**Background**

We are the automation team behind a shogi-playing robot that will meet professional players in a series of public matches. Its arm lifts pieces with one suction nozzle and may use one hand only, so it can't turn a promoted piece over by itself. We need a piece gripper in a stand: it takes a piece stood on its broad edge and holds it while the arm goes round to the other face.

**Goals**

- Take wooden pieces 22 to 29 mm wide at the broad edge, 7 to 10 mm thick and up to 10 g. Their flanks lean in 8 degrees. Leave no marks.
- Accept a piece set down 1 mm off, and centre it across its width.
- Leave both faces open to a level nozzle, 9 mm across, with its axis 13 mm above the piece's lower edge.
- Hold that edge at least 230 mm above the frame, for the wrist.
- Hold the piece against a 5 N push from the nozzle. Bear 20 N downwards from the arm, and 24 N outwards on either gripping face.
- Keep the piece in the stand if the supply fails.

**Constraints**

- Space: 200 x 70 mm, 310 mm high. Mass: 1.5 kg at most, as it travels with the arm.
- It bolts to a flat frame plate, 8 mm thick, with M6 threads on 40 x 20 mm and M4 threads on 101 x 39 mm, all about a central 25 mm opening for lines. It is unbolted after each venue.
- Compressed air up to 0.7 MPa and 24 V are available at the arm's controller. Use is indoors.
- Two a year, one of them a spare, at about 2,500 euros each.
- Our workshop mills, turns, welds, prints and cuts sheet. Local firms cast, mould, grind and coat, and catalogue parts arrive within days.

## Design

**Two open faces and a moving width**

The piece weighs 0.1 N, so weight decides nothing. What matters is access. The nozzle arrives level from the front, lets go, and returns from behind. Everything that holds the piece must therefore come from below or from its two flanks.

A plain socket would be cheapest. But one that admits a 29 mm piece with 1 mm each side is 31 mm wide, and a 22 mm piece could then lie 4.5 mm off centre. I need two jaws that move equally. Support must not depend on them, because the piece has to stay when the supply fails. So a fixed nest carries the lower edge, two fixed fork plates guide the faces, and the jaws only centre and hold.

For the drive I weigh a small electric gripper against an air gripper. The electric one needs a driver and wiring to the stand. Air stops against any width with the same force, and it is already at the controller. Making my own guide, racks and pinion for two stands a year would break the cost aim, so I buy a low-profile parallel gripper: 8 mm bores, 8 mm stroke per jaw, 19 N per finger at 0.5 MPa, double-acting, with a pinion that ties the jaws together.

**Where the gripper goes**

Its catalogue grip is 20 mm above the fingers. My pads' middle is about 11 mm above the nest's top, which would leave 9 mm for the jaw arms, the nest and its support. The arms alone take 8 mm. So I put the gripper on a shelf below, and let tall carriers rise through a slot in a top bar that holds the nest.

The price is leverage. The pads stand 58 mm above the finger guide. At 0.5 MPa, 19 N x 0.058 m = 1.1 N m. The unit's own rated grip, about 26.6 N at 0.7 MPa and 23.4 mm above the guide, gives 0.62 N m. I lock the regulator at 0.2 MPa: 19 x 0.2/0.5 = 7.6 N, and 0.44 N m. With rubber on wood at an assumed friction of 0.5, two pads resist 2 x 0.5 x 7.6 = 7.6 N against the 5 N needed.

**The portal**

Two uprights stand at the ends, out of the nozzle's way, with 120 mm clear between them. A welded frame would need machining afterwards, and slots of its own for height adjustment. Slotted 30 mm aluminium profile, sawn to 235 mm for the height that the wrist needs and tapped, costs little and gives me a slot to clamp the shelf in. The base is 180 x 60 x 10 mm and the top bar 180 x 30 x 5 mm, both milled from 6061 plate. A steel base would add about 0.5 kg (97 cm³ x 5.15 g/cm³) and take the stand past its mass limit.

Countersunk M8 screws hold the uprights at both ends, with heads 0.2 mm under the faces so that the base seats flat. A dowel at each foot stops the upright from turning, and a bought corner bracket stiffens the joint. The M4 hold-down screws, undone at every venue, bear on turned stainless rings instead of on anodised aluminium.

The bar is weakest beside the forks' window, where two strips of 4 x 5 mm remain. With 20 N in the middle of a 120 mm span, 600 N mm over 33 mm³ is 18 MPa.

**Jaws that fit a leaning flank**

Each jaw is an arm on the gripper's finger, a 5 mm carrier plate and an acetal cheek with a rubber pad. Arm and carrier are milled 6061. The cheek leans 8 degrees like the piece, so the pads lie flat on its flanks. Open, the pads are 31.3 mm apart at the top, and a 29 mm piece enters with 1.2 mm each side. It is met after 3.8 mm of travel and a 22 mm piece after 7.3 mm, so a 6 mm stroke would not reach. With the shelf trimmed fully up, 0.35 mm of stroke remains.

Under 24 N the carrier is weakest through its two screw holes: 24 x 50 mm over 27 mm³ is about 45 MPa, and 6061-T6 yields at 240 MPa or more.

**Nest and forks**

These touch the pieces, so they are acetal, milled from plate; moulding tools make no sense for two stands. The nest's web is 10.4 mm thick and sets the gap between the forks, which leaves 0.4 mm for the thickest piece. A 3 mm bevel at each fork's mouth catches a misplaced one. A notch 12 mm wide lets the nozzle through.

Milled plastic will not come out perfectly parallel. Each fork therefore bears on the nest's top edge and, through a jack screw near its foot, on a tongue of the nest. One turn leans the prongs 0.7 x 18/27.5 = 0.46 mm inward.

**Setting the jaws to the nest**

The shelf is milled aluminium on two bent stainless brackets. Each bracket is clamped to a double nut that slides between two stop screws in the upright's slot, 1.5 mm down and 2.5 mm up. At the lower stop the cheeks clear the nest by 0.5 mm; at the upper one the arms clear the forks by 0.5 mm.

Sideways, the cheeks have 1.2 mm to each fork. Two 8 mm bushes key each bracket in the 8.2 mm slot, 25 mm apart, so a loose bracket can lean 0.2/25 = 8 mrad. That is 0.9 mm at the cheeks. So the brackets are clamped with the jaws shut and a 1 mm feeler between each fork and the cheeks.

**Air, assembly and service**

Two 4 mm tubes leave elbows at the gripper's right end, drop through a window in the shelf, are tied to the right upright and go down the base's 25 mm hole. Valve, regulator and throttles stay at the controller. The stand has no wiring.

The uprights get their nuts, stops and brackets first and go onto the base. The shelf with its gripper is lowered between them, and the jaw arms are screwed on. The top bar, with nest and forks already fitted, comes down over the carriers. The cheeks follow, with screws from outside, so worn pads can be changed without disturbing the rest. The shelf screws are hidden once the bar is on, but trimming doesn't need them.

**Check against the brief**

- Piece range: met, but at full upward trim the narrowest piece leaves only 0.35 mm of stroke.
- Marks on the wood: to be tested.
- 1 mm misplacement: met across the bar, with 3.2 mm for the thickest piece. Along it, not shown: the drawing gives 1.15 mm, but the shelf's screw holes let the jaws sit 0.25 mm to one side. The shelf must be centred between the uprights as its screws are tightened, and the opening measured before release.
- Centring across the width: met by the pinion. Nothing centres the thickness.
- Nozzle access: met, 9 mm in a 12 mm notch on both sides.
- Edge height, 230 mm: met, 255 mm.
- 5 N nozzle push: to be tested. The grip rests on the assumed friction, and 0.2 MPa is close to the roughly 0.15 MPa that the gripper needs to move. If the pads slip, the far fork stops the piece.
- 20 N down: met on the nest, with 18 MPa in the bar against the same 240 MPa. On a jaw, not shown: at a carrier's top, 22.5 mm outboard of its finger's middle, it adds 0.45 N m to the grip's 0.44, more than the rated grip's 0.62. The gripper's replacement, described next, must be permitted this load too.
- 24 N outwards: not met. The carriers bear it, but 24 x 0.058 = 1.4 N m is over twice the guide's rated-grip moment. At 0.2 MPa the jaws also give way until the open stop takes the push. Before release I must exchange the gripper for one with at least the same stroke, whose maker permits 24 N on each finger at the pads' height, and suit the shelf, the arms and the air pressure to it. The model still has the present gripper, shelf and arms. The new one is to be tested under the same push.
- Supply failure: met. The jaws stop pressing, but the piece stays on the nest. A 7 mm piece can lean about 13 degrees, so the arm should let go only once the jaws have shut.
- Space: met, 180 x 60 mm and 278.5 mm high at full upward trim.
- Mass: 1.2 to 1.3 kg by estimate with the present gripper, to be weighed with the new one, which may add 0.2 kg at most.
- Frame and lines: met. The M6 screws reach 7.5 mm into the plate and the M4 screws 8 mm.
- Supply: met, air only.
- Cost: not costed. The bought gripper, stock profile and plain milled plates serve it, but parts and workshop hours must be priced before release, with the new gripper.
- Workshop: it can make all my parts except the bent brackets, as bending isn't on your list. I must find a firm that bends them, or have them milled from solid.

I accept two more weak spots. No sensor confirms the grip, so the arm waits a set time. No dowels locate the base, so the arm must be taught the stand's position at each venue.

design.py (build123d, millimetres) builds the pieces and their assembly, and ends with product, the parts list, where each made piece names the folder of its shop programs. Its other words: bodies: what moves as one, the first standing still; joins: how the copies of a body hold; joints: a tree, each at 0 in the pose drawn; holds_by: the pair that keeps a setting, or hand, or load; stops: copies that meet at the end of a range; couples: gears, screws, belts and cables; cables: drawn only; order: each copy with the way it comes from, and how far; show: about six seconds of the product at work; stands: false if it is held, hung or bolted down; mounted: what a wall, door or bench holds; hosted: borne by the machine named in part_of; part_of: the larger machine; yearly: how many are made in a year; spec: the ratings, loads, sizes and flows of such a product; drives: what moves each axis; tools: tool points with their payload; unit: two parts of one bought reducer or screw. Part 1 of 2:

FILE: design.py
"""Shogi piece turnover stand: a portal with a fixed nest, and two tall jaws on a bought air gripper that centre the piece."""
import math

from build123d import *


# ---- Standard sizes
PITCH = {2.5: 0.45, 3: 0.5, 4: 0.7, 5: 0.8, 6: 1, 8: 1.25}  # ISO metric coarse
TAP_DRILL = {3: 2.5, 4: 3.3, 5: 4.2, 8: 6.8}
CLEARANCE = {2.5: 2.9, 3: 3.4, 4: 4.5, 5: 5.5, 6: 6.6, 8: 9}  # ISO 273, medium
CLOSE = {4: 4.3, 5: 5.3}  # ISO 273, fine
CAP_HEAD = {2.5: (4.5, 2), 3: (5.5, 2.5), 4: (7, 3), 5: (8.5, 4), 6: (10, 5)}  # ISO 4762: head, key
FLAT_HEAD = {3: 6.72, 8: 16}  # ISO 10642, DIN 7991
FLAT_RIM = {3: 0, 8: 0.4}  # the head's round rim above its cone
COUNTERSINK = {3: FLAT_HEAD[3], 8: 17.2}  # the M8's is DIN 74 form B, medium
NUT_FLATS, FULL_NUT, THIN_NUT, NYLON_NUT = 7, 3.2, 2, 5  # M4: ISO 4032, ISO 4035, ISO 10511
WASHERS = {4: (8, 0.8, 1.2), 5: (10, 1, 1.2), 6: (12, 1, 1.5)}  # captive: plain washer's diameter and thickness, spring washer's thickness
RUN_OUT = 2  # pitches of drilled hole below a blind thread
POINT = 140  # drill point
EDGE = 0.5  # chamfer on the edges of plates
LEAD = 0.3  # lead-in of bores and shafts
DOWEL, DOWEL_L, DOWEL_SEAT = 2.5, 6, 3.5  # ISO 8734 m6, pressed down to the flat floor of its hole
DOWEL_FIT = 0.02  # a dowel's hole is reamed this much under to grip it, or over to slip on

# ---- Base
BASE_Z = 8  # the top of the robot's floor frame, a flat tapped plate under the mat, to which the base is bolted
BASE_L, BASE_W, BASE_T, BASE_R = 180, 60, 10, 2.5
BASE_TOP = BASE_Z + BASE_T
LINE_HOLE, LINE_CHAMFER = 25, 1
ANCHOR_PITCH = (40, 20)
SEAT_PITCH = (101, 39)  # hold-down screws
SEAT_D, SEAT_DEPTH = 15, 3
ANCHOR_L, HOLD_DOWN_L = 20, 16  # they reach 7.5 and 8 into the floor frame
FOOT_DOWEL, FOOT_DOWEL_L, FOOT_DOWEL_SEAT = 4, 10, 6  # clocks an upright by one of its corner holes
RING_D, RING_MOUTH, RING_FLOOR, RING_WEB = 14.8, 14, 8, 1

# ---- Portal: 30-series profile with slot 8
HEIGHT = 250
BAR_TOP = BASE_Z + HEIGHT
BAR_T, BAR_R = 5, 2
PROFILE, PROFILE_R = 30, 2
SLOT, SLOT_LIP, SLOT_ROOM, SLOT_WALL, SLOT_DEPTH = 8.2, 2.1, 16.5, 5.2, 9  # the inside of the slot
CORNER_HOLE, CORNER_PITCH = 4.2, 23.2
END_THREAD = 23
END_SUNK = (COUNTERSINK[8] - FLAT_HEAD[8]) / 2 - FLAT_RIM[8]  # the end screws' heads lie under the face, so the base seats flat
UPRIGHT_L = HEIGHT - BASE_T - BAR_T
UPRIGHT_X = (BASE_L - PROFILE) / 2
INNER_X = UPRIGHT_X - PROFILE / 2
BAR_SLOT = (94, 10.7)
BAR_WINDOW, BAR_SLOT_R = (22, 22), 1.8  # for the forks
GUSSET, GUSSET_W, GUSSET_T, GUSSET_RIB, GUSSET_HOLE = 30, 20, 3.5, 2, 20
NUT_L, NUT_W, NUT_T, NUT_BEVEL, NUT_NECK = 16, 7.8, 4.2, 1.8, 1.6  # hammer nut
DOUBLE_NUT_L, DOUBLE_NUT_T, DOUBLE_NUT_BEVEL = 40, 5, 2.2
FOOT_DOWEL_AT = (UPRIGHT_X - CORNER_PITCH / 2, CORNER_PITCH / 2)

# ---- Shelf
SHELF_Z = BASE_Z + 188
SHELF_L, SHELF_W, SHELF_T, SHELF_R = 108, 35, 5, 1
SHELF_SCREW_PITCH = (96, 18)
WINDOW_X, WINDOW, WINDOW_R = 34.5, (15, 25), 3.5
MOUNT_BORE, MOUNT_BORE_DEPTH = 6, 3  # for the gripper's screws
BRACKET_H, BRACKET_L, BRACKET_W, BRACKET_T, BRACKET_R = 50, 17, 30, 3, 3
REBATE_L, REBATE_W, REBATE_DEPTH, REBATE_R = 14.5, 30.5, 0.8, 3.5  # under each end of the shelf, it locates a bracket
BRACKET_Z = SHELF_Z + REBATE_DEPTH
BRACKET_HOLE_Z, BRACKET_PITCH = 30, 25  # the middle of the clamp screws below the top face, and their distance
BRACKET_HOLES = (BRACKET_HOLE_Z - BRACKET_PITCH / 2, BRACKET_HOLE_Z + BRACKET_PITCH / 2)
CLAMP_Z = BRACKET_Z - BRACKET_HOLE_Z
# Two bushes key each bracket to the upright's slot 8; the brackets are clamped with the jaws shut and a 1 mm feeler between each fork and the cheeks
KEY_D, KEY_H, KEY_SEAT, KEY_PRESS, KEY_SHANK_L = 8, 1.8, 7, 0.03, 2.8
# Two screws in the slot's floor stop the double nut: at the bottom the cheeks clear the nest by 0.5, at the top the arms clear the forks by 0.5
TRIM = (-1.5, 2.5)
STOP_ZS = [CLAMP_Z + end + way * (DOUBLE_NUT_L + CAP_HEAD[4][0]) / 2 for end, way in zip(TRIM, (-1, 1))]
CORE = PROFILE - 2 * SLOT_DEPTH

# ---- Gripper: a bought low-profile unit of the MHF2-8D1 type, whose faces these are; sizes from its underside
BODY_L, BODY_W, BODY_H = 48, 32, 14
STROKE = 8  # each jaw
MOUNT_PITCH, MOUNT_THREAD = (26, 26), 4.8  # four through holes, M3 from below
SIDE_PITCH, SIDE_Z, SIDE_THREAD = 34, 11, 3.5
COVE, COVE_Z, COVE_DEPTH = (40, 2.5), 2.5, 0.5  # along the foot of each side
PLUG, PLUG_PLACES = 1, ((-18.7, 6.5), (-20.5, 12))  # ball plugs in the front face
PORT, PORT_Z, PORT_DEPTH = 3, 5, 4  # M3: the front one closes the jaws, the rear one opens them
CAP_D, SEAM = 10, 0.2  # the bores' caps at the left end
DOWEL_DEPTH = 3  # locating holes in the underside and in the fingers
RAIL_W, RAIL_H, TRACK, TRACK_Z = 6, 3, (1.2, 1), 1.6  # the ball tracks' width and height
RAIL_SCREWS, RAIL_SCREW, RAIL_SCREW_L, RAIL_SCREW_HEAD, RAIL_SCREW_KEY = (-21, -10, 10, 21), 1.6, 6, 3.3, 1.5
GUIDE_H = 5  # from the body to the fingers' top
GUIDE_ROOM = 0.02
FINGER_L, FINGER_W, FINGER_GAP, END_PLATE = 16, 17, 0.3, 1
FINGER_PITCH, FINGER_HOLE_X, FINGER_THREAD = 12, 2, 3.7  # dowels lie inboard of the middle, M2.5 outboard
FINGER_X = STROKE + FINGER_L / 2
BORE, BORE_Y, BORE_Z, RACK_L, RACK_FLAT_L, ROOM = 8, 7, 6, 29, 16, 0.05
PITCH_R, PINION_FACE, JOURNAL, JOURNAL_L = 5, 3, 3, 8
LINK_W, LINK_T, LINK_Z, LINK_FOOT_Z = 3, 2, 10.5, 8.5  # from a finger to the notch in its rack

# ---- Jaws
GRIPPER_Z = SHELF_Z + SHELF_T
ARM_Z = GRIPPER_Z + BODY_H + GUIDE_H
ARM_X, ARM_H = 11, 8
ARM_SEAT, ARM_SEAT_DEPTH, ARM_SCREW_PITCH, ARM_THREAD = 5.2, 3, 9, 11
CARRIER_X, CARRIER_T, CARRIER_H, CARRIER_FOOT, CARRIER_DROP, CARRIER_R = 36, 5, 66, 26, 2, 3
GROOVE_W, GROOVE_DEPTH = 8.1, 0.5  # locates the arm
ARM_L = CARRIER_X + GROOVE_DEPTH - ARM_X
CHEEK_Z, CHEEK_H, CHEEK_W, CHEEK_L = BAR_TOP + 7, 18, 8, 19.5
CHEEK_LEAN = 8  # the flank of a shogi piece
CHEEK_SCREWS, CHEEK_THREAD = (4.5, 13.5), 8.5
PAD, PAD_T, PAD_DOWN = (15, 6), 2.5, 8.7  # the last is its middle from the cheek's top edge
PAD_SUNK, PAD_GRIP, DOVETAIL, DOVETAIL_ENTRY = 1.5, 0.3, 82, 6.1  # the undercut pocket that grips it

# ---- Nest and forks
NEST_L, NEST_WEB, NEST_W, NEST_T, NEST_DROP = 50, 10.4, 26, 5, 15  # the web parts the forks: a piece is 7 to 10 thick
TONGUE_DROP, TONGUE_BLEND = 27, 1.5  # a tongue as wide as the forks carries the web on down between their tails
NEST_EAR, NEST_R, NEST_CHAMFER, NEST_SCREW_PITCH = 10, 3, 2, (40, 17)
FORK_Z, FORK_H, FORK_W, FORK_T, FORK_LEAD = BAR_TOP - TONGUE_DROP, 50, 20, 5, 3
FORK_NOTCH, FORK_NOTCH_DEPTH = 12, 13  # for the arm's suction nozzle
FORK_SCREW_PITCH, FORK_SCREW_Z, JACK_Z = 10, 16, 4.5  # above the fork's foot
JACK_L, FORK_SCREW_L = 10, 30
TRAP_W, TRAP_DEPTH, TRAP_L = 7.1, 2.2, 10  # holds the jack screw's thin nut, which the thrust presses onto its floor

# ---- Air lines
TUBE = 4
FITTING_THREAD, FITTING_BORE = 3, 1.2
ELBOW_SEAT, ELBOW_HEX, ELBOW_HEX_L, ELBOW_AXIS, ELBOW_D, ELBOW_DROP, ELBOW_COLLAR = 0.5, 6, 5.5, 12, 7.6, 13, 2
ELBOW_SPIGOT, ELBOW_SPIGOT_L, ELBOW_NECK, ELBOW_ROUND, ELBOW_BEVEL = 4.5, 9, 6.6, 2, 2.5
ELBOW_FOOT = ELBOW_SEAT + ELBOW_HEX_L
TIE_X, TIE_Z, TIE_W, TIE_T, TIE_HEAD = 50.5, BASE_Z + 67, 2.5, 1, (3.6, 4.7, 4.7)
SADDLE, SADDLE_FLOOR, SADDLE_BRIDGE, SADDLE_BORE = (12, 11, 7), 1.4, 1.8, 7.8

STAND = (Align.CENTER, Align.CENTER, Align.MIN)
HANG = (Align.CENTER, Align.CENTER, Align.MAX)
ALONG_X = (0, 90, 0)


def point_length(d):
    return d / 2 / math.tan(math.radians(POINT / 2))


def grid(pitch):
    """The four places of a centred rectangular hole pattern."""
    return [(i * pitch[0] / 2, j * pitch[1] / 2) for i in (1, -1) for j in (-1, 1)]


def sink(d, depth):
    """A flat-bottomed hole at the current locations."""
    Cylinder(d / 2, depth, align=HANG, mode=Mode.SUBTRACT)


def drilled(d, depth):
    """A blind hole that ends in the drill's point."""
    sink(d, depth)
    with Locations((0, 0, -depth)):
        Cone(d / 20, d / 2, 0.9 * point_length(d), align=HANG, mode=Mode.SUBTRACT)


def tapped(d, depth):
    """A blind thread with its run-out."""
    drilled(TAP_DRILL[d], depth + RUN_OUT * PITCH[d])
    sink(d, depth)


def mouth(d):
    """A 90 degree countersink, d across."""
    Cone(0, d / 2, d / 2, align=HANG, mode=Mode.SUBTRACT)


def countersunk(d, depth):
    sink(CLEARANCE[d], depth)
    mouth(COUNTERSINK[d])


def dowel_seat(d, depth):
    """The dowel is pressed in until it stands on the floor."""
    sink(d - DOWEL_FIT, depth)
    mouth(d + LEAD)


def face_at(origin, normal):
    return Plane(origin, z_dir=normal).location


# ================================================================ frame
def make_base_plate():
    with BuildPart() as base:
        with BuildSketch():
            RectangleRounded(BASE_L, BASE_W, BASE_R)
        extrude(amount=BASE_T)
        chamfer(base.faces().sort_by(Axis.Z)[-1].edges(), EDGE)
        with Locations((0, 0, BASE_T)):
            sink(LINE_HOLE, BASE_T)
            mouth(LINE_HOLE + 2 * LINE_CHAMFER)
            with Locations(*grid(ANCHOR_PITCH)):
                sink(CLEARANCE[6], BASE_T)
            with Locations(*grid(SEAT_PITCH)):
                sink(SEAT_D, SEAT_DEPTH)
                sink(CLEARANCE[4], BASE_T)
            with GridLocations(2 * (INNER_X - GUSSET_HOLE), 0, 2, 1):
                sink(5, BASE_T)  # M5 for the gussets
        with Locations(*[face_at((s * UPRIGHT_X, 0, 0), (0, 0, -1)) for s in (1, -1)]):
            countersunk(8, BASE_T)
        with Locations(*[(s * FOOT_DOWEL_AT[0], s * FOOT_DOWEL_AT[1], BASE_T) for s in (1, -1)]):
            dowel_seat(FOOT_DOWEL, FOOT_DOWEL_SEAT)
    return base.part


def make_seat_ring():
    with BuildPart() as ring:
        Cylinder(RING_D / 2, SEAT_DEPTH, align=STAND)
        chamfer(ring.edges().sort_by(Axis.Z)[0], LEAD)
        with Locations((0, 0, SEAT_DEPTH)):
            Cone(RING_FLOOR / 2, RING_MOUTH / 2, SEAT_DEPTH - RING_WEB, align=HANG, mode=Mode.SUBTRACT)
            sink(CLEARANCE[4], SEAT_DEPTH)
    return ring.part


def slot_outline():
    """One T-slot of the profile, in the face that looks along +y."""
    face = PROFILE / 2
    half = [(SLOT / 2, face), (SLOT / 2, face - SLOT_LIP), (SLOT_ROOM / 2, face - SLOT_LIP), (SLOT_ROOM / 2, face - SLOT_WALL),
            (SLOT_ROOM / 2 - (SLOT_DEPTH - SLOT_WALL), face - SLOT_DEPTH)]
    return [(-x, y) for x, y in half] + half[::-1]


def make_upright():
    with BuildPart() as upright:
        with BuildSketch():
            RectangleRounded(PROFILE, PROFILE, PROFILE_R)
            with PolarLocations(0, 4):
                Polygon(*slot_outline(), align=None, mode=Mode.SUBTRACT)
            with Locations(*grid((CORNER_PITCH, CORNER_PITCH))):
                Circle(CORNER_HOLE / 2, mode=Mode.SUBTRACT)
            Circle(TAP_DRILL[8] / 2, mode=Mode.SUBTRACT)
        extrude(amount=UPRIGHT_L)
        with Locations((0, 0, UPRIGHT_L), face_at((0, 0, 0), (0, 0, -1))):
            sink(8, END_THREAD)
        with Locations(*[face_at((-CORE / 2, 0, z - BASE_TOP), (-1, 0, 0)) for z in STOP_ZS]):
            sink(4, CORE)  # M4 for the stop screws
    return upright.part


def make_top_bar():
    with BuildPart() as bar:
        with BuildSketch():
            RectangleRounded(BASE_L, PROFILE, BAR_R)
        extrude(amount=BAR_T)
        chamfer(bar.faces().sort_by(Axis.Z)[-1].edges(), EDGE)
        with BuildSketch():
            RectangleRounded(*BAR_SLOT, BAR_SLOT_R)
            RectangleRounded(*BAR_WINDOW, BAR_SLOT_R)
        extrude(amount=BAR_T, mode=Mode.SUBTRACT)
        with Locations((0, 0, BAR_T)):
            with GridLocations(2 * UPRIGHT_X, 0, 2, 1):
                countersunk(8, BAR_T)
            with Locations(*grid(NEST_SCREW_PITCH)):
                sink(3, BAR_T)  # M3 for the nest
    return bar.part


def make_side_bracket():
    """The origin is where the face on the upright and the face under the shelf would meet."""
    with BuildPart() as bracket:
        with BuildSketch(Plane.XZ) as section:
            Polygon((0, 0), (-BRACKET_L, 0), (-BRACKET_L, -BRACKET_T), (-BRACKET_T, -BRACKET_T), (-BRACKET_T, -BRACKET_H), (0, -BRACKET_H), align=None)
            fillet(section.vertices().sort_by_distance((-BRACKET_T, -BRACKET_T))[0], BRACKET_R)
            fillet(section.vertices().sort_by_distance((0, 0))[0], BRACKET_R + BRACKET_T)
        extrude(amount=BRACKET_W / 2, both=True)
        with Locations(*[face_at((0, 0, -z), (1, 0, 0)) for z in BRACKET_HOLES]):
            sink(KEY_SEAT, BRACKET_T)
        with Locations(*[(x - INNER_X, y) for x, y in grid(SHELF_SCREW_PITCH) if x > 0]):
            sink(4, BRACKET_T)  # M4 for the shelf
    return bracket.part


def make_key_bush():
    """Its shoulder is z = 0: the shank is pressed into the bracket, and the head runs in the upright's slot."""
    with BuildPart() as bush:
        Cylinder(KEY_D / 2, KEY_H, align=HANG)
        Cylinder((KEY_SEAT + KEY_PRESS) / 2, KEY_SHANK_L, align=STAND)
        chamfer([bush.edges().filter_by(GeomType.CIRCLE).sort_by(Axis.Z)[k] for k in (0, -1)], LEAD)
        Hole(CLOSE[5] / 2)
    return bush.part


def make_shelf():
    with BuildPart() as shelf:
        with BuildSketch():
            RectangleRounded(SHELF_L, SHELF_W, SHELF_R)
            with GridLocations(2 * WINDOW_X, 0, 2, 1):
                RectangleRounded(*WINDOW, WINDOW_R, mode=Mode.SUBTRACT)
            with Locations(*grid(SHELF_SCREW_PITCH)):
                Circle(CLEARANCE[4] / 2, mode=Mode.SUBTRACT)
            with Locations(*grid(MOUNT_PITCH)):
                Circle(CLEARANCE[3] / 2, mode=Mode.SUBTRACT)
        extrude(amount=SHELF_T)
        with BuildSketch():
            with GridLocations(SHELF_L, 0, 2, 1):
                RectangleRounded(2 * REBATE_L, REBATE_W, REBATE_R)
        extrude(amount=REBATE_DEPTH, mode=Mode.SUBTRACT)
        with Locations(*[(0, s * MOUNT_PITCH[1] / 2, SHELF_T) for s in (1, -1)]):
            dowel_seat(DOWEL, DOWEL_SEAT)
        with Locations(*grid(MOUNT_PITCH)):
            Cylinder(MOUNT_BORE / 2, MOUNT_BORE_DEPTH, align=STAND, mode=Mode.SUBTRACT)
    return shelf.part


# ================================================================ nest
def nest_outline():
    """The H-shaped flange, as corners (x, y, radius)."""
    quarter = [(NEST_L / 2, NEST_W / 2, 0), (NEST_L / 2 - NEST_EAR, NEST_W / 2, 0), (NEST_L / 2 - NEST_EAR, NEST_WEB / 2, NEST_R)]
    half = quarter + [(-x, y, r) for x, y, r in quarter[::-1]]
    return half + [(-x, -y, r) for x, y, r in half]


def make_nest():
    """The flange lies on the top bar at z = 0; the web hangs through its slot."""
    with BuildPart() as nest:
        with BuildSketch() as flange:
            Polygon(*[corner[:2] for corner in nest_outline()], align=None)
            fillet([v for v in flange.vertices() if abs(v.Y) < NEST_WEB], NEST_R)
        extrude(amount=NEST_T)
        Box(NEST_L, NEST_WEB, NEST_DROP, align=HANG)
        chamfer(nest.faces().sort_by(Axis.Z)[0].edges().filter_by(Axis.Y), NEST_CHAMFER)
        Box(FORK_W, NEST_WEB, TONGUE_DROP, align=HANG)
        fillet(nest.edges().filter_by(Axis.Y).filter_by_position(Axis.Z, -NEST_DROP - 0.1, -NEST_DROP + 0.1).sort_by_distance((0, 0, 0))[:2], TONGUE_BLEND)
        with Locations(*[(x, y, NEST_T) for x, y in grid(NEST_SCREW_PITCH)]):
            countersunk(3, NEST_T)
        with Locations(*[face_at((s * FORK_SCREW_PITCH / 2, -NEST_WEB / 2, FORK_SCREW_Z - TONGUE_DROP), (0, -1, 0)) for s in (1, -1)]):
            sink(CLOSE[4], NEST_WEB)
    return nest.part


def make_fork():
    """A fork lies along +y from its foot, with the face that guides the piece on top.

    It bears on the nest's top edge and, by its jack screw, on the nest's tongue; the two fork screws pull between these, so it can't rock.
    One turn of the jack screw, with the fork screws eased as far as it asks, leans the prongs 0.45 inward."""
    with BuildPart() as plate:
        with BuildSketch():
            Rectangle(FORK_W, FORK_H, align=(Align.CENTER, Align.MIN))
            with Locations((0, FORK_H)):
                SlotOverall(2 * FORK_NOTCH_DEPTH, FORK_NOTCH, rotation=90, mode=Mode.SUBTRACT)
        extrude(amount=FORK_T)
        with BuildSketch(Plane.YZ):  # lead-in for the piece
            Polygon((FORK_H - FORK_LEAD, FORK_T), (FORK_H, FORK_T - FORK_LEAD), (FORK_H, FORK_T), align=None)
        extrude(amount=FORK_W / 2, both=True, mode=Mode.SUBTRACT)
        with Locations(*[(s * FORK_SCREW_PITCH / 2, FORK_SCREW_Z, FORK_T) for s in (1, -1)]):
            sink(CLOSE[4], FORK_T)
        with Locations((0, JACK_Z, FORK_T)):
            sink(CLOSE[4], FORK_T)
        with BuildSketch(Plane.XY.offset(FORK_T)):
            SlotOverall(2 * TRAP_L, TRAP_W, rotation=90)
        extrude(amount=-TRAP_DEPTH, mode=Mode.SUBTRACT)
    return plate.part


# ================================================================ jaws
def make_arm():
    """The origin is the middle of the lower edge of the inner end."""
    screw_x, dowel_x = FINGER_X + FINGER_HOLE_X - ARM_X, FINGER_X - FINGER_HOLE_X - ARM_X
    with BuildPart() as arm:
        Box(ARM_L, FINGER_W, ARM_H, align=(Align.MIN, Align.CENTER, Align.MIN))
        with BuildSketch(Plane.XY.offset(ARM_H)):  # screw seats, open to the sides
            with Locations(*[(screw_x, s * FINGER_W / 2) for s in (1, -1)]):
                SlotCenterToCenter(FINGER_W - FINGER_PITCH, ARM_SEAT, rotation=90)
        extrude(amount=-ARM_SEAT_DEPTH, mode=Mode.SUBTRACT)
        with Locations(*[(screw_x, s * FINGER_PITCH / 2, ARM_H) for s in (1, -1)]):
            sink(CLEARANCE[2.5], ARM_H)
        with Locations(*[face_at((dowel_x, s * FINGER_PITCH / 2, 0), (0, 0, -1)) for s in (1, -1)]):
            dowel_seat(DOWEL, DOWEL_SEAT)
        with Locations(*[face_at((ARM_L, s * ARM_SCREW_PITCH / 2, ARM_H / 2), (1, 0, 0)) for s in (1, -1)]):
            tapped(4, ARM_THREAD)
    return arm.part


def carrier_outline():
    half = [(FINGER_W / 2, 0, 0), (FINGER_W / 2, CARRIER_FOOT, 0), (CHEEK_W / 2, CARRIER_FOOT, CARRIER_R), (CHEEK_W / 2, CARRIER_H, 0)]
    return half + [(-x, y, r) for x, y, r in half[::-1]]


CARRIER_ARM_Y = CARRIER_DROP + ARM_H / 2
CARRIER_CHEEK_YS = [CHEEK_Z + z - (ARM_Z - CARRIER_DROP) for z in CHEEK_SCREWS]


def make_carrier():
    """It lies along +y from its foot, with its outer face on top."""
    with BuildPart() as carrier:
        with BuildSketch() as outline:
            Polygon(*[corner[:2] for corner in carrier_outline()], align=None)
            fillet([v for v in outline.vertices() if abs(v.X) < FINGER_W / 2 - 1 and v.Y < CARRIER_H - 1], CARRIER_R)
        extrude(amount=CARRIER_T)
        with Locations((0, CARRIER_ARM_Y, 0)):
            Box(FINGER_W, GROOVE_W, GROOVE_DEPTH, align=STAND, mode=Mode.SUBTRACT)
        with Locations(*[(s * ARM_SCREW_PITCH / 2, CARRIER_ARM_Y, CARRIER_T) for s in (1, -1)]):
            sink(CLEARANCE[4], CARRIER_T)
        with Locations(*[(0, y, CARRIER_T) for y in CARRIER_CHEEK_YS]):
            countersunk(3, CARRIER_T)
    return carrier.part


def cheek_outline():
    return [(0, 0), (0, CHEEK_H), (-CHEEK_L, CHEEK_H), (-CHEEK_L + CHEEK_H * math.tan(math.radians(CHEEK_LEAN)), 0)]


PAD_SEAT = Pos(-CHEEK_L, CHEEK_H) * Rot(0, 0, CHEEK_LEAN) * Plane((0, -PAD_DOWN, 0), x_dir=(0, 1, 0), z_dir=(-1, 0, 0)).location  # on the leaning face


def make_cheek():
    """It lies on its side; the face on the carrier is x = 0."""
    with BuildPart() as cheek:
        with BuildSketch():
            Polygon(*cheek_outline(), align=None)
        extrude(amount=CHEEK_W / 2, both=True)
        with Locations(*[face_at((0, y, 0), (1, 0, 0)) for y in CHEEK_SCREWS]):
            tapped(3, CHEEK_THREAD)
        with BuildSketch(PAD_SEAT * Pos(0, 0, -PAD_SUNK)):
            SlotOverall(*PAD)
        extrude(amount=PAD_SUNK + 0.1, taper=90 - DOVETAIL, mode=Mode.SUBTRACT)
        with Locations(PAD_SEAT * Pos((PAD[1] - PAD[0]) / 2, 0, 0)):  # the dovetail cutter goes in here
            sink(DOVETAIL_ENTRY, PAD_SUNK)
    return cheek.part


def make_pad():
    with BuildPart() as pad:
        with BuildSketch():
            SlotOverall(PAD[0] + PAD_GRIP, PAD[1] + PAD_GRIP)
        extrude(amount=PAD_T)
    return pad.part


# ================================================================ the bought gripper
def link(travel=0, room=0):
    """The cranked link from the right finger to its rack, with the jaws open and z = 0 at the body's underside; with travel and room, the way that it needs."""
    foot, post = STROKE / 2 - LINK_W / 2, FINGER_X + LINK_T
    for x0, x1, z0, z1 in ((foot, foot + LINK_W, LINK_FOOT_Z, LINK_Z), (foot, post, LINK_Z, LINK_Z + LINK_T), (FINGER_X, post, LINK_Z, BODY_H + FINGER_GAP)):
        with Locations(((x0 + x1 - travel) / 2, -FINGER_PITCH / 2, (z0 + z1) / 2)):
            Box(x1 - x0 + travel + 2 * room, LINK_W + 2 * room, z1 - z0 + 2 * room, mode=Mode.SUBTRACT if room else Mode.ADD)


def rail_section(room=0):
    """Across x, with z = 0 at the body's underside."""
    with BuildSketch(Plane.YZ.offset(-BODY_L / 2), mode=Mode.PRIVATE) as section:
        with Locations((0, BODY_H)):
            Rectangle(RAIL_W + 2 * room, RAIL_H + room, align=(Align.CENTER, Align.MIN))
        with Locations(*[(s * (RAIL_W / 2 + room), BODY_H + TRACK_Z) for s in (1, -1)]):
            Rectangle(TRACK[0], TRACK[1] - 2 * room, mode=Mode.SUBTRACT)
    return section.sketch


def make_gripper_body():
    with BuildPart() as body:
        Box(BODY_L, BODY_W, BODY_H, align=STAND)
        chamfer(body.edges().filter_by(Axis.X), EDGE)
        with Locations(*[face_at((x, y, SIDE_Z), (0, y, 0)) for x, y in grid((SIDE_PITCH, BODY_W))]):
            tapped(3, SIDE_THREAD)
        with BuildSketch(Plane.XZ.offset(BODY_W / 2), Plane.XZ.offset(COVE_DEPTH - BODY_W / 2)):
            with Locations((0, COVE_Z)):
                SlotOverall(*COVE)
        extrude(amount=-COVE_DEPTH, mode=Mode.SUBTRACT)
        with Locations(*[face_at((x, -BODY_W / 2, z), (0, -1, 0)) for x, z in PLUG_PLACES]):
            sink(PLUG, LEAD)
        with Locations(*[face_at((BODY_L / 2, s * BORE_Y, PORT_Z), (1, 0, 0)) for s in (1, -1)]):
            sink(PORT, PORT_DEPTH)
        with Locations(*[face_at((-BODY_L / 2, s * BORE_Y, BORE_Z), (-1, 0, 0)) for s in (1, -1)]):
            sink(CAP_D, EDGE)
        with Locations(Rot(180, 0, 0)):
            with Locations(*grid(MOUNT_PITCH)):
                sink(TAP_DRILL[3], BODY_H)
                sink(3, MOUNT_THREAD)
            with GridLocations(0, MOUNT_PITCH[1], 1, 2):
                sink(DOWEL + DOWEL_FIT, DOWEL_DEPTH)
                mouth(DOWEL + 2 * LEAD)
        with Locations(*[(x, 0, BODY_H + RAIL_H) for x in RAIL_SCREWS]):
            sink(RAIL_SCREW, RAIL_SCREW_L)
        with Locations((0, 0, BORE_Z)):
            Cylinder(PITCH_R + ROOM, PINION_FACE + 2 * ROOM, mode=Mode.SUBTRACT)
            Cylinder(JOURNAL / 2 + ROOM / 2, JOURNAL_L + 2 * ROOM, mode=Mode.SUBTRACT)
            with GridLocations(0, 2 * BORE_Y, 1, 2):
                Cylinder(BORE / 2, RACK_L + STROKE, rotation=ALONG_X, mode=Mode.SUBTRACT)
        with PolarLocations(0, 2):
            link(STROKE, ROOM)
    return body.part


def make_guide_rail():
    with BuildPart() as rail:
        extrude(rail_section(), amount=BODY_L)
        with Locations(*[(x, 0, BODY_H + RAIL_H) for x in RAIL_SCREWS]):  # with its four screws
            Cylinder(RAIL_SCREW / 2, RAIL_SCREW_L, align=HANG)
            sink(RAIL_SCREW_HEAD, SEAM)
        with BuildSketch(Plane.XY.offset(BODY_H + RAIL_H)):
            with Locations(*[(x, 0) for x in RAIL_SCREWS]):
                RegularPolygon(RAIL_SCREW_KEY / 2, 6, major_radius=False)
        extrude(amount=-RAIL_H / 3, mode=Mode.SUBTRACT)
    return rail.part


def make_finger():
    """The right one, open, with z = 0 at the body's underside; it straddles the rail and covers its link's slot."""
    top = BODY_H + GUIDE_H
    with BuildPart() as finger:
        with Locations((FINGER_X, 0, top)):
            Box(FINGER_L, FINGER_W, GUIDE_H - FINGER_GAP, align=HANG)
        extrude(rail_section(GUIDE_ROOM), amount=BODY_L, mode=Mode.SUBTRACT)
        with Locations(*[(FINGER_X + x, y, top) for x, y in grid((FINGER_L - 2 * END_PLATE, FINGER_W))]):  # the end plates' seams
            Box(SEAM, 2 * SEAM, GUIDE_H, align=HANG, mode=Mode.SUBTRACT)
        with Locations(*[(FINGER_X + s * (FINGER_L / 2 - END_PLATE), 0, top) for s in (1, -1)]):
            Box(SEAM, FINGER_W, SEAM, align=HANG, mode=Mode.SUBTRACT)
        with Locations(*[face_at((FINGER_X + x, y, top - GUIDE_H / 2), (x, 0, 0)) for x, y in grid((FINGER_L, FINGER_PITCH))]):  # and their screws
            sink(RAIL_SCREW_HEAD, SEAM)
        link()
        with Locations(*[(FINGER_X - FINGER_HOLE_X, s * FINGER_PITCH / 2, top) for s in (1, -1)]):
            sink(DOWEL + DOWEL_FIT, DOWEL_DEPTH)
        with Locations(*[(FINGER_X + FINGER_HOLE_X, s * FINGER_PITCH / 2, top) for s in (1, -1)]):
            sink(2.5, FINGER_THREAD)
    return finger.part


def make_rack_piston():
    """Along x; the flat at the rack's pitch line looks along +y."""
    with BuildPart() as rack:
        Cylinder((BORE - ROOM) / 2, RACK_L, rotation=ALONG_X)
        with Locations((0, BORE_Y - PITCH_R, 0)):
            Box(RACK_FLAT_L, BORE, BORE, align=(Align.CENTER, Align.MIN, Align.CENTER), mode=Mode.SUBTRACT)
        with Locations((0, 0, LINK_FOOT_Z - BORE_Z)):
            Box(LINK_W, BORE, BORE, align=STAND, mode=Mode.SUBTRACT)
    return rack.part


def make_pinion():
    with BuildPart() as pinion:
        Cylinder(PITCH_R - ROOM, PINION_FACE)
        Cylinder(JOURNAL / 2, JOURNAL_L)
    return pinion.part


# ================================================================ bought parts
def shank(d, length):
    Cylinder(d / 2, length - 0.12 * d, align=HANG)
    with Locations((0, 0, -length)):
        Cone(0.38 * d, d / 2, 0.12 * d, align=STAND)


def socket(key, top, depth):
    with BuildSketch(Plane.XY.offset(top)) as hexagon:
        RegularPolygon(key / 2, 6, major_radius=False)
    extrude(hexagon.sketch, amount=-depth, mode=Mode.SUBTRACT)


def washer_stack(d):
    return sum(WASHERS[d][1:])


def make_cap_screw(d, length, washers=False):
    """ISO 4762, with captive spring and plain washers if asked; z = 0 bears on the work."""
    head, key = CAP_HEAD[d]
    lift = washer_stack(d) if washers else 0
    with BuildPart() as screw:
        with Locations((0, 0, lift)):
            Cylinder(head / 2, d, align=STAND)
        chamfer(screw.edges().sort_by(Axis.Z)[-1], 0.1 * d)
        if washers:
            plain, thick, spring = WASHERS[d]
            Cylinder(plain / 2, thick, align=STAND)
            with Locations((0, 0, thick)):
                Cylinder(head / 2 + 0.2, spring, align=STAND)
            chamfer(screw.edges().filter_by(GeomType.CIRCLE).filter_by_position(Axis.Z, thick, lift).filter_by(lambda e: abs(e.radius - head / 2 - 0.2) < 0.01).sort_by(Axis.Z)[-1], 0.15)
        shank(d, length - lift)
        socket(key, lift + d, 0.55 * d)
    return screw.part


def make_flat_screw(d, length, key):
    """A countersunk socket screw; z = 0 is the top of its head."""
    head, rim = FLAT_HEAD[d], FLAT_RIM[d]
    with BuildPart() as screw:
        with Locations((0, 0, -rim)):
            Cone(d / 2, head / 2, (head - d) / 2, align=HANG)
        if rim:
            Cylinder(head / 2, rim, align=HANG)
        shank(d, length)
        socket(key, 0, 0.4 * d)
    return screw.part


def make_button_screw(length):
    """ISO 7380, M4."""
    with BuildPart() as screw:
        with BuildSketch(Plane.XZ):
            with BuildLine():
                Polyline((1.55, 2.2), (0, 2.2), (0, 0), (3.8, 0), (3.8, 0.33))
                RadiusArc((3.8, 0.33), (1.55, 2.2), -4.2)
            make_face()
        revolve(axis=Axis.Z)
        shank(4, length)
        socket(2.5, 2.2, 1.4)
    return screw.part


def make_set_screw(length):
    """ISO 4026, M4."""
    with BuildPart() as screw:
        shank(4, length)
        socket(2, 0, 2.5)
    return screw.part


def make_nut(height, nylon=False):
    """M4: ISO 4032, ISO 4035, or ISO 10511 with its nylon ring."""
    flat = NUT_FLATS / 2
    with BuildPart() as nut:
        with BuildSketch():
            RegularPolygon(flat, 6, major_radius=False, rotation=30)
        extrude(amount=height)
        with BuildSketch(Plane.XZ):
            Polygon((0, 0), (flat, 0), (flat + 0.6, 0.43), (flat + 0.6, height - 0.43), (flat, height), (0, height), align=None)
        revolve(axis=Axis.Z, mode=Mode.INTERSECT)
        if nylon:
            Cylinder(flat - 0.2, NYLON_NUT, align=STAND)
            fillet(nut.edges().sort_by(Axis.Z)[-1], 0.5)
        Hole(2)
    return nut.part


def make_hammer_nut(d):
    """Its shoulders bear under the slot's lips at z = 0; the slot runs along x."""
    with BuildPart() as nut:
        Box(NUT_W, NUT_L, NUT_T, align=HANG)
        chamfer(nut.faces().sort_by(Axis.Z)[0].edges().filter_by(Axis.X), NUT_BEVEL)
        with BuildSketch() as plan:
            Rectangle(NUT_W, NUT_L)
            fillet([v for v in plan.vertices() if v.X * v.Y > 0], NUT_W * 0.45)
        extrude(amount=-NUT_T, mode=Mode.INTERSECT)
        with BuildSketch() as neck:
            Rectangle(NUT_W, NUT_W)
            fillet([v for v in neck.vertices() if v.X * v.Y > 0], NUT_W * 0.45)
        extrude(amount=NUT_NECK)
        Hole(d / 2)
    return nut.part


def make_double_nut():
    """It slides in from the profile's end, and lies as the hammer nut does."""
    with BuildPart() as nut:
        Box(DOUBLE_NUT_L, NUT_L, DOUBLE_NUT_T, align=HANG)
        chamfer(nut.faces().sort_by(Axis.Z)[0].edges().filter_by(Axis.X), DOUBLE_NUT_BEVEL)
        with GridLocations(BRACKET_PITCH, 0, 2, 1):
            Hole(2.5)
    return nut.part


def make_dowel(d, length):
    """ISO 8734, with a 15 degree lead at each end."""
    lead = 0.16 * d
    end = d / 2 - lead * math.tan(math.radians(15))
    with BuildPart() as pin:
        with BuildSketch(Plane.XZ):
            Polygon((0, 0), (end, 0), (d / 2, lead), (d / 2, length - lead), (end, length), (0, length), align=None)
        revolve(axis=Axis.Z)
    return pin.part


def make_gusset():
    """Its corner is the origin; its legs run along -x and +z."""
    with BuildPart() as gusset:
        with BuildSketch(Plane.XZ):
            Polygon((0, 0), (0, GUSSET), (-GUSSET_T, GUSSET), (-GUSSET, GUSSET_T), (-GUSSET, 0), align=None)
        extrude(amount=GUSSET_W / 2, both=True)
        with Locations((-GUSSET_T, 0, GUSSET_T)):
            Box(GUSSET, GUSSET_W - 2 * GUSSET_RIB, GUSSET, align=(Align.MAX, Align.CENTER, Align.MIN), mode=Mode.SUBTRACT)
        with Locations((-GUSSET_HOLE, 0, GUSSET_T), face_at((0, 0, GUSSET_HOLE), (1, 0, 0))):
            sink(CLEARANCE[5], GUSSET_T)
    return gusset.part


def make_elbow_stud():
    """It seats on the port at z = 0."""
    with BuildPart() as stud:
        shank(PORT, FITTING_THREAD)
        Cylinder(ELBOW_SPIGOT / 2, ELBOW_SPIGOT_L, align=STAND)
        with BuildSketch(Plane.XY.offset(ELBOW_SEAT)):
            RegularPolygon(ELBOW_HEX / 2, 6, major_radius=False)
        extrude(amount=ELBOW_HEX_L)
        Hole(FITTING_BORE / 2)
    return stud.part


def push_in():
    """An elbow's collar and bores: it swivels on its stud, and the tube goes in from +x."""
    with Locations(Location((ELBOW_DROP + ELBOW_COLLAR, 0, ELBOW_AXIS), ALONG_X)):
        Cylinder(TUBE / 2 + 1, ELBOW_COLLAR, align=HANG)
        Cylinder(ELBOW_D / 2 - 0.3, ELBOW_COLLAR / 2, align=HANG)  # release collar
        sink(TUBE + 0.1, ELBOW_DROP + ELBOW_COLLAR - ELBOW_D / 2)
        sink(2 * FITTING_BORE, ELBOW_DROP + ELBOW_COLLAR + FITTING_BORE)
    Cylinder(ELBOW_SPIGOT / 2, ELBOW_SPIGOT_L, align=STAND, mode=Mode.SUBTRACT)
    Cylinder(FITTING_BORE / 2, ELBOW_AXIS, align=STAND, mode=Mode.SUBTRACT)


def make_elbow_body():
    with BuildPart() as body:
        with Locations(Location((-ELBOW_D / 2, 0, ELBOW_AXIS), ALONG_X)):
            Cylinder(ELBOW_D / 2, ELBOW_D / 2 + ELBOW_DROP, align=STAND)
        fillet(body.faces().sort_by(Axis.X)[0].edges(), ELBOW_ROUND)
        with Locations((0, 0, ELBOW_FOOT)):
            Cylinder(ELBOW_NECK / 2, ELBOW_AXIS - ELBOW_FOOT, align=STAND)
        push_in()
    return body.part


def make_rear_elbow_body():
    with BuildPart() as body:
        with Locations((0, 0, ELBOW_FOOT)):
            Box(ELBOW_NECK, ELBOW_NECK, ELBOW_AXIS + ELBOW_NECK / 2 - ELBOW_FOOT, align=STAND)
        chamfer(body.edges().filter_by(Axis.Y).group_by(Axis.Z)[-1].sort_by(Axis.X)[0], ELBOW_BEVEL)
        with Locations(Location((ELBOW_DROP, 0, ELBOW_AXIS), ALONG_X)):
            Cylinder(ELBOW_D / 2, ELBOW_DROP - ELBOW_NECK / 2, align=HANG)
        push_in()
    return body.part


def make_tie_mount():
    """A saddle that stands on z = 0; the tie runs through it along y."""
    with BuildPart() as saddle:
        Box(*SADDLE, align=STAND)
        fillet(saddle.faces().sort_by(Axis.Z)[-1].edges().filter_by(Axis.Y), SADDLE_BRIDGE)
        with Locations((0, 0, SADDLE[2] - SADDLE_BRIDGE)):
            Box(TIE_W + 1, SADDLE[1], TIE_T + 0.4, align=HANG, mode=Mode.SUBTRACT)
        with Locations((0, 0, SADDLE[2])):
            sink(SADDLE_BORE, SADDLE[2] - SADDLE_FLOOR)
            sink(CLEARANCE[4], SADDLE[2])
    return saddle.part


def make_cable_tie():
    """Drawn tight round the two tubes, which run along z, and round the saddle's bridge."""
    near = INNER_X - SADDLE[2] - TIE_X
    with BuildPart() as tie:
        with BuildSketch(mode=Mode.PRIVATE) as bundle:
            with BuildLine():
                rear, front = CenterArc((0, TUBE / 2), TUBE / 2, 120, 60), CenterArc((0, -TUBE / 2), TUBE / 2, 180, 60)
                Line(rear @ 1, front @ 0)
                Polyline(front @ 1, (near, -SADDLE[1] / 2), (near + SADDLE_BRIDGE, -SADDLE[1] / 2), (near + SADDLE_BRIDGE, SADDLE[1] / 2), (near, SADDLE[1] / 2), rear @ 0)
            make_face()
        with BuildSketch():
            offset(bundle.sketch, TIE_T)
            add(bundle.sketch, mode=Mode.SUBTRACT)
        extrude(amount=TIE_W / 2, both=True)
        with BuildSketch():
            with Locations((-TUBE / 2 - TIE_HEAD[0] / 2 - 0.1, 0)):
                RectangleRounded(*TIE_HEAD[:2], 0.9)
        extrude(amount=TIE_HEAD[2] / 2, both=True)
    return tie.part

# ================================================================ assembly
SIDES = (Location(), Rot(0, 0, 180))  # right, then left: the stand is the same turned half round
GRIPPER = Pos(0, 0, GRIPPER_Z)
AXIS_Z = GRIPPER_Z + BORE_Z
OUTWARD, INWARD, FRONT, DOWN = Rot(0, 90, 0), Rot(0, -90, 0), Rot(90, 0, 0), Rot(180, 0, 0)
UPRIGHT_ON_X = Plane((0, 0, 0), x_dir=(0, 1, 0), z_dir=(1, 0, 0)).location  # stands a flat piece up, its top facing +x
PORTS = [GRIPPER * Pos(BODY_L / 2, y, PORT_Z) * OUTWARD for y in (-BORE_Y, BORE_Y)]  # front, then rear
CLAMP_ZS = [BRACKET_Z - z for z in BRACKET_HOLES]
FORK_Y = NEST_WEB / 2 + FORK_T  # the forks' outer faces
JACKS = [s * Pos(0, -FORK_Y, FORK_Z + JACK_Z) * FRONT for s in SIDES]  # on those faces: front, then rear

if __name__ == "__main__":
    upright, bracket, key_bush, gusset, seat_ring = make_upright(), make_side_bracket(), make_key_bush(), make_gusset(), make_seat_ring()
    arm, carrier, cheek, pad = make_arm(), make_carrier(), make_cheek(), make_pad()
    rack, finger, fork = make_rack_piston(), make_finger(), make_fork()
    dowel, foot_dowel, slot_nut, double_nut = make_dowel(DOWEL, DOWEL_L), make_dowel(FOOT_DOWEL, FOOT_DOWEL_L), make_hammer_nut(5), make_double_nut()
    anchor, frame_screw, shelf_screw, carrier_screw = (make_cap_screw(d, length, washers=True) for d, length in ((6, ANCHOR_L), (5, 12), (4, 12), (4, 16)))
    fork_screw, stop_screw, mount_screw, arm_screw = (make_cap_screw(d, length) for d, length in ((4, FORK_SCREW_L), (4, CORE), (3, 6), (2.5, 8)))
    end_screw, nest_screw, cheek_screw = make_flat_screw(8, 25, 5), make_flat_screw(3, 10, 2), make_flat_screw(3, 12, 2)
    hold_down, jack_screw = make_button_screw(HOLD_DOWN_L), make_set_screw(JACK_L)
    lock_nut, jack_nut, fork_nut = make_nut(FULL_NUT), make_nut(THIN_NUT), make_nut(FULL_NUT, nylon=True)

    assembly = Compound(children=[
        Pos(0, 0, BASE_Z) * make_base_plate(),  # Base plate-1
        *[Pos(x, y, BASE_TOP) * anchor for x, y in grid(ANCHOR_PITCH)],  # Anchor screw
        *[Pos(x, y, BASE_TOP - SEAT_DEPTH) * seat_ring for x, y in grid(SEAT_PITCH)],  # Seat ring
        *[Pos(x, y, BASE_TOP - SEAT_DEPTH + RING_WEB) * hold_down for x, y in grid(SEAT_PITCH)],  # Hold-down screw
        *[s * Pos(*FOOT_DOWEL_AT, BASE_TOP - FOOT_DOWEL_SEAT) * foot_dowel for s in SIDES],  # Foot dowel
        *[s * Pos(UPRIGHT_X, 0, BASE_TOP) * upright for s in SIDES],  # Upright
        Pos(0, 0, BAR_TOP - BAR_T) * make_top_bar(),  # Top bar-1
        *[s * Pos(UPRIGHT_X, 0, 0) * end * end_screw for end in (Pos(0, 0, BASE_Z + END_SUNK) * DOWN, Pos(0, 0, BAR_TOP - END_SUNK)) for s in SIDES],  # End screw
        *[s * Pos(INNER_X, 0, BASE_TOP) * gusset for s in SIDES],  # Gusset
        *[s * Pos(INNER_X - GUSSET_HOLE, 0, BASE_TOP + GUSSET_T) * frame_screw for s in SIDES],  # Foot screw
        *[s * Pos(INNER_X - GUSSET_T, 0, BASE_TOP + GUSSET_HOLE) * INWARD * frame_screw for s in SIDES],  # Gusset screw
        *[s * Pos(INNER_X + SLOT_LIP, 0, BASE_TOP + GUSSET_HOLE) * INWARD * slot_nut for s in SIDES],  # Slot nut
        *[s * Pos(INNER_X + SLOT_DEPTH, 0, z) * INWARD * stop_screw for s in SIDES for z in STOP_ZS],  # Stop screw
        *[s * Pos(INNER_X + SLOT_LIP, 0, CLAMP_Z) * INWARD * double_nut for s in SIDES],  # Double nut
        *[s * Pos(INNER_X, 0, BRACKET_Z) * bracket for s in SIDES],  # Side bracket
        *[s * Pos(INNER_X, 0, z) * INWARD * key_bush for s in SIDES for z in CLAMP_ZS],  # Key bush
        *[s * Pos(INNER_X - BRACKET_T, 0, z) * INWARD * frame_screw for s in SIDES for z in CLAMP_ZS],  # Bracket screw
        Pos(0, 0, SHELF_Z) * make_shelf(),  # Shelf-1
        *[Pos(x, y, GRIPPER_Z) * shelf_screw for x, y in grid(SHELF_SCREW_PITCH)],  # Shelf screw
        *[s * Pos(0, MOUNT_PITCH[1] / 2, GRIPPER_Z - DOWEL_SEAT) * dowel for s in SIDES],  # Shelf dowel
        *[Pos(x, y, SHELF_Z + MOUNT_BORE_DEPTH) * DOWN * mount_screw for x, y in grid(MOUNT_PITCH)],  # Gripper screw

        GRIPPER * make_gripper_body(),  # Gripper body-1
        GRIPPER * make_guide_rail(),  # Guide rail-1
        *[s * GRIPPER * finger for s in SIDES],  # Finger
        *[s * Pos(STROKE / 2, -BORE_Y, AXIS_Z) * rack for s in SIDES],  # Rack piston
        Pos(0, 0, AXIS_Z) * make_pinion(),  # Pinion-1

        *[s * Pos(FINGER_X - FINGER_HOLE_X, k * FINGER_PITCH / 2, ARM_Z + DOWEL_SEAT - DOWEL_L) * dowel for s in SIDES for k in (1, -1)],  # Finger dowel
        *[s * Pos(ARM_X, 0, ARM_Z) * arm for s in SIDES],  # Arm
        *[s * Pos(FINGER_X + FINGER_HOLE_X, k * FINGER_PITCH / 2, ARM_Z + ARM_H - ARM_SEAT_DEPTH) * arm_screw for s in SIDES for k in (1, -1)],  # Arm screw
        *[s * Pos(CARRIER_X, 0, ARM_Z - CARRIER_DROP) * UPRIGHT_ON_X * carrier for s in SIDES],  # Carrier
        *[s * Pos(CARRIER_X + CARRIER_T, k * ARM_SCREW_PITCH / 2, ARM_Z + ARM_H / 2) * OUTWARD * carrier_screw for s in SIDES for k in (1, -1)],  # Carrier screw
        *[s * Pos(CARRIER_X, 0, CHEEK_Z) * FRONT * cheek for s in SIDES],  # Cheek
        *[s * Pos(CARRIER_X + CARRIER_T, 0, CHEEK_Z + z) * OUTWARD * cheek_screw for s in SIDES for z in CHEEK_SCREWS],  # Cheek screw
        *[s * Pos(CARRIER_X, 0, CHEEK_Z) * FRONT * PAD_SEAT * Pos(0, 0, -PAD_SUNK) * pad for s in SIDES],  # Pad

        Pos(0, 0, BAR_TOP) * make_nest(),  # Nest-1
        *[Pos(x, y, BAR_TOP + NEST_T) * nest_screw for x, y in grid(NEST_SCREW_PITCH)],  # Nest screw
        SIDES[1] * Pos(0, FORK_Y, FORK_Z) * FRONT * fork,  # Front fork-1
        SIDES[0] * Pos(0, FORK_Y, FORK_Z) * FRONT * fork,  # Rear fork-1
        *[Pos(k * FORK_SCREW_PITCH / 2, -FORK_Y, FORK_Z + FORK_SCREW_Z) * FRONT * fork_screw for k in (1, -1)],  # Fork screw
        *[Pos(k * FORK_SCREW_PITCH / 2, FORK_Y, FORK_Z + FORK_SCREW_Z) * Rot(-90, 0, 0) * fork_nut for k in (1, -1)],  # Fork nut
        *[place * Pos(0, 0, TRAP_DEPTH - FORK_T - THIN_NUT) * jack_nut for place in JACKS],  # Jack nut
        *[place * Pos(0, 0, JACK_L - FORK_T) * jack_screw for place in JACKS],  # Jack screw
        *[place * lock_nut for place in JACKS],  # Lock nut

        PORTS[0] * make_elbow_stud(),  # Elbow stud-1
        PORTS[0] * make_elbow_body(),  # Elbow body-1
        PORTS[1] * make_elbow_stud(),  # Rear elbow stud-1
        PORTS[1] * make_rear_elbow_body(),  # Rear elbow body-1
        Pos(INNER_X + SLOT_LIP, 0, TIE_Z) * INWARD * make_hammer_nut(4),  # Mount nut-1
        Pos(INNER_X, 0, TIE_Z) * INWARD * make_tie_mount(),  # Tie mount-1
        Pos(INNER_X - SADDLE_FLOOR, 0, TIE_Z) * INWARD * make_button_screw(8),  # Mount screw-1
        Pos(TIE_X, 0, TIE_Z) * make_cable_tie(),  # Cable tie-1
    ])


# ================================================================ product
def copies(name, *numbers):
    return [f"{name}-{n}" for n in numbers]


def own(name, side, count=1):
    """The copies of a piece that belong to the right (0) or the left (1) side."""
    return copies(name, *range(side * count + 1, (side + 1) * count + 1))


def made(folder, material, finish, **more):
    return {"folder": folder, "material": material, "finish": finish, **more}


def bought(name, material, finish, grams, **more):
    return {"bought": name, "material": material, "finish": finish, "grams": grams, **more}


def thread(d, start, end, male=True):
    return [{"male": male, "d": d, "pitch": PITCH[d], "from": [0, 0, start], "to": [0, 0, end]}]


def tapped_holes(d, *runs):
    return [{"male": False, "d": d, "pitch": PITCH[d], "from": list(start), "to": list(end)} for start, end in runs]


def washer_screw(d, length, grams):
    return bought(f"socket cap screw M{d}x{length} with captive washers", "alloy steel", "blackened steel", grams, threads=thread(d, 0, washer_stack(d) - length))


def put(names, way=None, travel=30, **more):
    step = {"put": [names] if isinstance(names, str) else names, **more}
    return {**step, "from": way, "travel": travel} if way else step


UP, BELOW, AHEAD, BEHIND = [0, 0, 1], [0, 0, -1], [0, -1, 0], [0, 1, 0]
OUT = ([1, 0, 0], [-1, 0, 0])  # away from the middle, on the right and on the left
HAND = ("right", "left")
BLACK, BRIGHT, WHITE = "#16171b anodised aluminium", "aluminium", "#f1eff6 plastic"
AIR_GRIPPER = "low-profile parallel air gripper, MHF2-8D1 type: double-acting twin air cylinder, rack and pinion, ball guide, bore 8, stroke 16, 19 N at 0.5 MPa, 0.7 MPa at most, 85 g"
RESIN_ELBOW, METAL_ELBOW = "push-in elbow M3, 4 mm tube, swivelling, 10 bar", "push-in elbow M3, 4 mm tube, swivelling, all metal, 10 bar"
GRIPPER_PARTS = ["Gripper body-1", "Guide rail-1", "Pinion-1", *copies("Finger", 1, 2), *copies("Rack piston", 1, 2)]
JAW_PIECES = {"Rack piston": 1, "Finger": 1, "Finger dowel": 2, "Arm": 1, "Arm screw": 2, "Carrier": 1, "Carrier screw": 2, "Cheek": 1, "Cheek screw": 2, "Pad": 1}
SHELF_PIECES = {"Double nut": 2, "Side bracket": 2, "Key bush": 4, "Bracket screw": 4, "Shelf": 1, "Shelf screw": 4, "Shelf dowel": 2, "Gripper screw": 4,
                "Gripper body": 1, "Guide rail": 1, "Elbow stud": 1, "Elbow body": 1, "Rear elbow stud": 1, "Rear elbow body": 1}
FORKS = ("Front fork-1", "Rear fork-1")
FACING = (AHEAD, BEHIND)
ELBOW_X, ELBOW_Z = BODY_L / 2 + ELBOW_AXIS, GRIPPER_Z + PORT_Z


def upright_steps(k):
    """The double nut drops onto its lower stop, so both brackets are clamped at one height; the shelf is trimmed later, as one with them."""
    inward, (lower, upper) = OUT[1 - k], own("Stop screw", k, 2)
    return [put(own("Upright", k)), put(own("Slot nut", k), BELOW), put(lower, inward, 25), put(own("Double nut", k), UP, 110), put(upper, inward, 25),
            put(own("Gusset", k), inward, 10), put(f"@{HAND[k]} bracket", inward, 10), put(own("Gusset screw", k) + own("Bracket screw", k, 2), inward, 20)]


def fork_steps(k):
    return [put(FORKS[k]), put(own("Jack nut", k), FACING[1 - k], 5), put(own("Jack screw", k), FACING[k], 12), put(own("Lock nut", k), FACING[k], 8)]


def air_line(finish, y, way):
    """A tube from the elbow at y down to the base's hole; the heights of its way count from the base's underside."""
    mouth_z = ELBOW_Z - ELBOW_DROP - ELBOW_COLLAR
    return {"d": TUBE, "finish": finish, "through": [["shelf", [ELBOW_X, y, ELBOW_Z - ELBOW_D / 2], BELOW], ["shelf", [ELBOW_X, y, mouth_z], BELOW],
                                                      *[["frame", [*at[:2], BASE_Z + at[2]], heading] for at, heading in way]]}


product = {
    "name": "Shogi piece turnover stand",
    "yearly": 2,
    "pieces": {
        "Base plate": made("base_plate", "aluminium 6061-T6", BLACK),
        "Seat ring": made("seat_ring", "stainless steel 303", "stainless steel"),
        "Upright": made("upright", "aluminium 6063-T6", BLACK),
        "Top bar": made("top_bar", "aluminium 6061-T6", BLACK),
        "Side bracket": made("side_bracket", "stainless steel 304", "stainless steel"),
        "Key bush": made("key_bush", "stainless steel 303", "stainless steel"),
        "Shelf": made("shelf", "aluminium 6061-T6", BRIGHT),
        "Nest": made("nest", "acetal (POM)", WHITE),
        "Front fork": made("fork", "acetal (POM)", WHITE),
        "Rear fork": made("fork", "acetal (POM)", WHITE),
        "Arm": made("arm", "aluminium 6061-T6", BLACK),
        "Carrier": made("carrier", "aluminium 6061-T6", BLACK),
        "Cheek": made("cheek", "acetal (POM)", WHITE),
        "Pad": made("pad", "rubber NBR", "#8fb8e6 rubber"),
        "Gripper body": bought(AIR_GRIPPER, "aluminium", BRIGHT, 45, threads=[
            *tapped_holes(3, *[((x, y, 0), (x, y, MOUNT_THREAD)) for x, y in grid(MOUNT_PITCH)]),
            *tapped_holes(PORT, *[((BODY_L / 2, y, PORT_Z), (BODY_L / 2 - PORT_DEPTH, y, PORT_Z)) for y in (-BORE_Y, BORE_Y)])]),
        "Guide rail": bought(AIR_GRIPPER, "hardened stainless steel", "stainless steel", 6),
        "Finger": bought(AIR_GRIPPER, "hardened stainless steel", "stainless steel", 8, threads=tapped_holes(2.5, *[
            [(FINGER_X + FINGER_HOLE_X, s * FINGER_PITCH / 2, BODY_H + GUIDE_H - z) for z in (0, FINGER_THREAD)] for s in (1, -1)])),
        "Rack piston": bought(AIR_GRIPPER, "nitrided stainless steel", "stainless steel", 8),
        "Pinion": bought(AIR_GRIPPER, "nitrided steel", "steel, oiled", 2),
        "Gusset": bought("die-cast corner bracket 30 x 30 x 20 for slotted profile", "aluminium A380", BRIGHT, 15),
        "Anchor screw": {**washer_screw(6, ANCHOR_L, 7.7), "hosted": True},
        "Foot screw": washer_screw(5, 12, 4.4),
        "Gusset screw": washer_screw(5, 12, 4.4),
        "Bracket screw": washer_screw(5, 12, 4.4),
        "Shelf screw": washer_screw(4, 12, 2.5),
        "Carrier screw": washer_screw(4, 16, 2.9),
        "End screw": bought("countersunk socket screw DIN 7991 M8x25", "alloy steel", "blackened steel", 10.5, threads=thread(8, -4.4, -25)),
        "Hold-down screw": {"bought": f"ISO7380 M4x{HOLD_DOWN_L}", "finish": "copper", "hosted": True},
        "Stop screw": {"bought": f"ISO4762 M4x{CORE}", "finish": "blackened steel"},
        "Mount screw": {"bought": "ISO7380 M4x8"},
        "Fork screw": {"bought": f"ISO4762 M4x{FORK_SCREW_L}", "finish": "blackened steel"},
        "Gripper screw": {"bought": "ISO4762 M3x6", "finish": "blackened steel"},
        "Arm screw": {"bought": "ISO4762 M2.5x8", "finish": "blackened steel"},
        "Nest screw": {"bought": "ISO10642 M3x10", "finish": "stainless steel"},
        "Cheek screw": {"bought": "ISO10642 M3x12", "finish": "blackened steel"},
        "Jack screw": {"bought": f"ISO4026 M4x{JACK_L}", "finish": "stainless steel"},
        "Jack nut": {"bought": "ISO4035 M4"},
        "Lock nut": {"bought": "ISO4032 M4", "finish": "blackened steel"},
        "Fork nut": {"bought": "ISO10511 M4", "finish": "blackened steel"},
        "Slot nut": bought("hammer nut for profile 30, slot 8, M5, steel", "mild steel", "zinc steel", 3.6, threads=thread(5, NUT_NECK, -NUT_T, male=False)),
        "Double nut": bought("flat double slot nut for profile 30, slot 8, 2 x M5 at 25, steel", "mild steel", "zinc steel", 22,
                             threads=tapped_holes(5, *[((x, 0, 0), (x, 0, -DOUBLE_NUT_T)) for x in (BRACKET_PITCH / 2, -BRACKET_PITCH / 2)])),
        "Mount nut": bought("hammer nut for profile 30, slot 8, M4, steel", "mild steel", "zinc steel", 3.8, threads=thread(4, NUT_NECK, -NUT_T, male=False)),
        **{name: bought("hardened dowel pin 2.5 m6 x 6, steel, ISO 8734", "hardened steel, 60 HRC", "ground steel", 0.23) for name in ("Shelf dowel", "Finger dowel")},
        "Foot dowel": bought("hardened dowel pin 4 m6 x 10, steel, ISO 8734", "hardened steel, 60 HRC", "ground steel", 0.99),
        "Elbow stud": bought(RESIN_ELBOW, "brass", "nickel", 1.9, threads=thread(PORT, 0, -FITTING_THREAD)),
        "Elbow body": bought(RESIN_ELBOW, "pbt", "#e9e0e2 plastic", 1.1),
        "Rear elbow stud": bought(METAL_ELBOW, "brass", "nickel", 1.9, threads=thread(PORT, 0, -FITTING_THREAD)),
        "Rear elbow body": bought(METAL_ELBOW, "brass", "nickel", 5),
        "Tie mount": bought("screw-on saddle mount for cable ties, M4, nylon", "pa66", "#e6e2ee plastic", 0.6),
        "Cable tie": bought("cable tie 2.5 x 100, nylon, 80 N", "pa66", "black nylon", 0.3, flexible=True),
    },
    "bodies": {
        "frame": ["Base plate-1"],
        "shelf": [c for name, count in SHELF_PIECES.items() for c in own(name, 0, count)],
        **{f"{HAND[k]} jaw": [c for name, count in JAW_PIECES.items() for c in own(name, k, count)] for k in (0, 1)},
        "pinion": ["Pinion-1"],
    },
    "joins": [
        ["Elbow body-1", "Elbow stud-1", "press"], ["Rear elbow body-1", "Rear elbow stud-1", "press"],  # as sold they swivel stiffly on their seals
        ["Cable tie-1", "Tie mount-1", "tie"],  # closed by its own ratchet
        *[[pin, seat, "press"] for k in (0, 1) for pins, seat in (
            (own("Foot dowel", k), "Base plate-1"), (own("Shelf dowel", k), "Shelf-1"), (own("Key bush", k, 2), f"Side bracket-{k + 1}"),
            (own("Finger dowel", k, 2), f"Arm-{k + 1}"), (own("Pad", k), f"Cheek-{k + 1}")) for pin in pins],
    ],
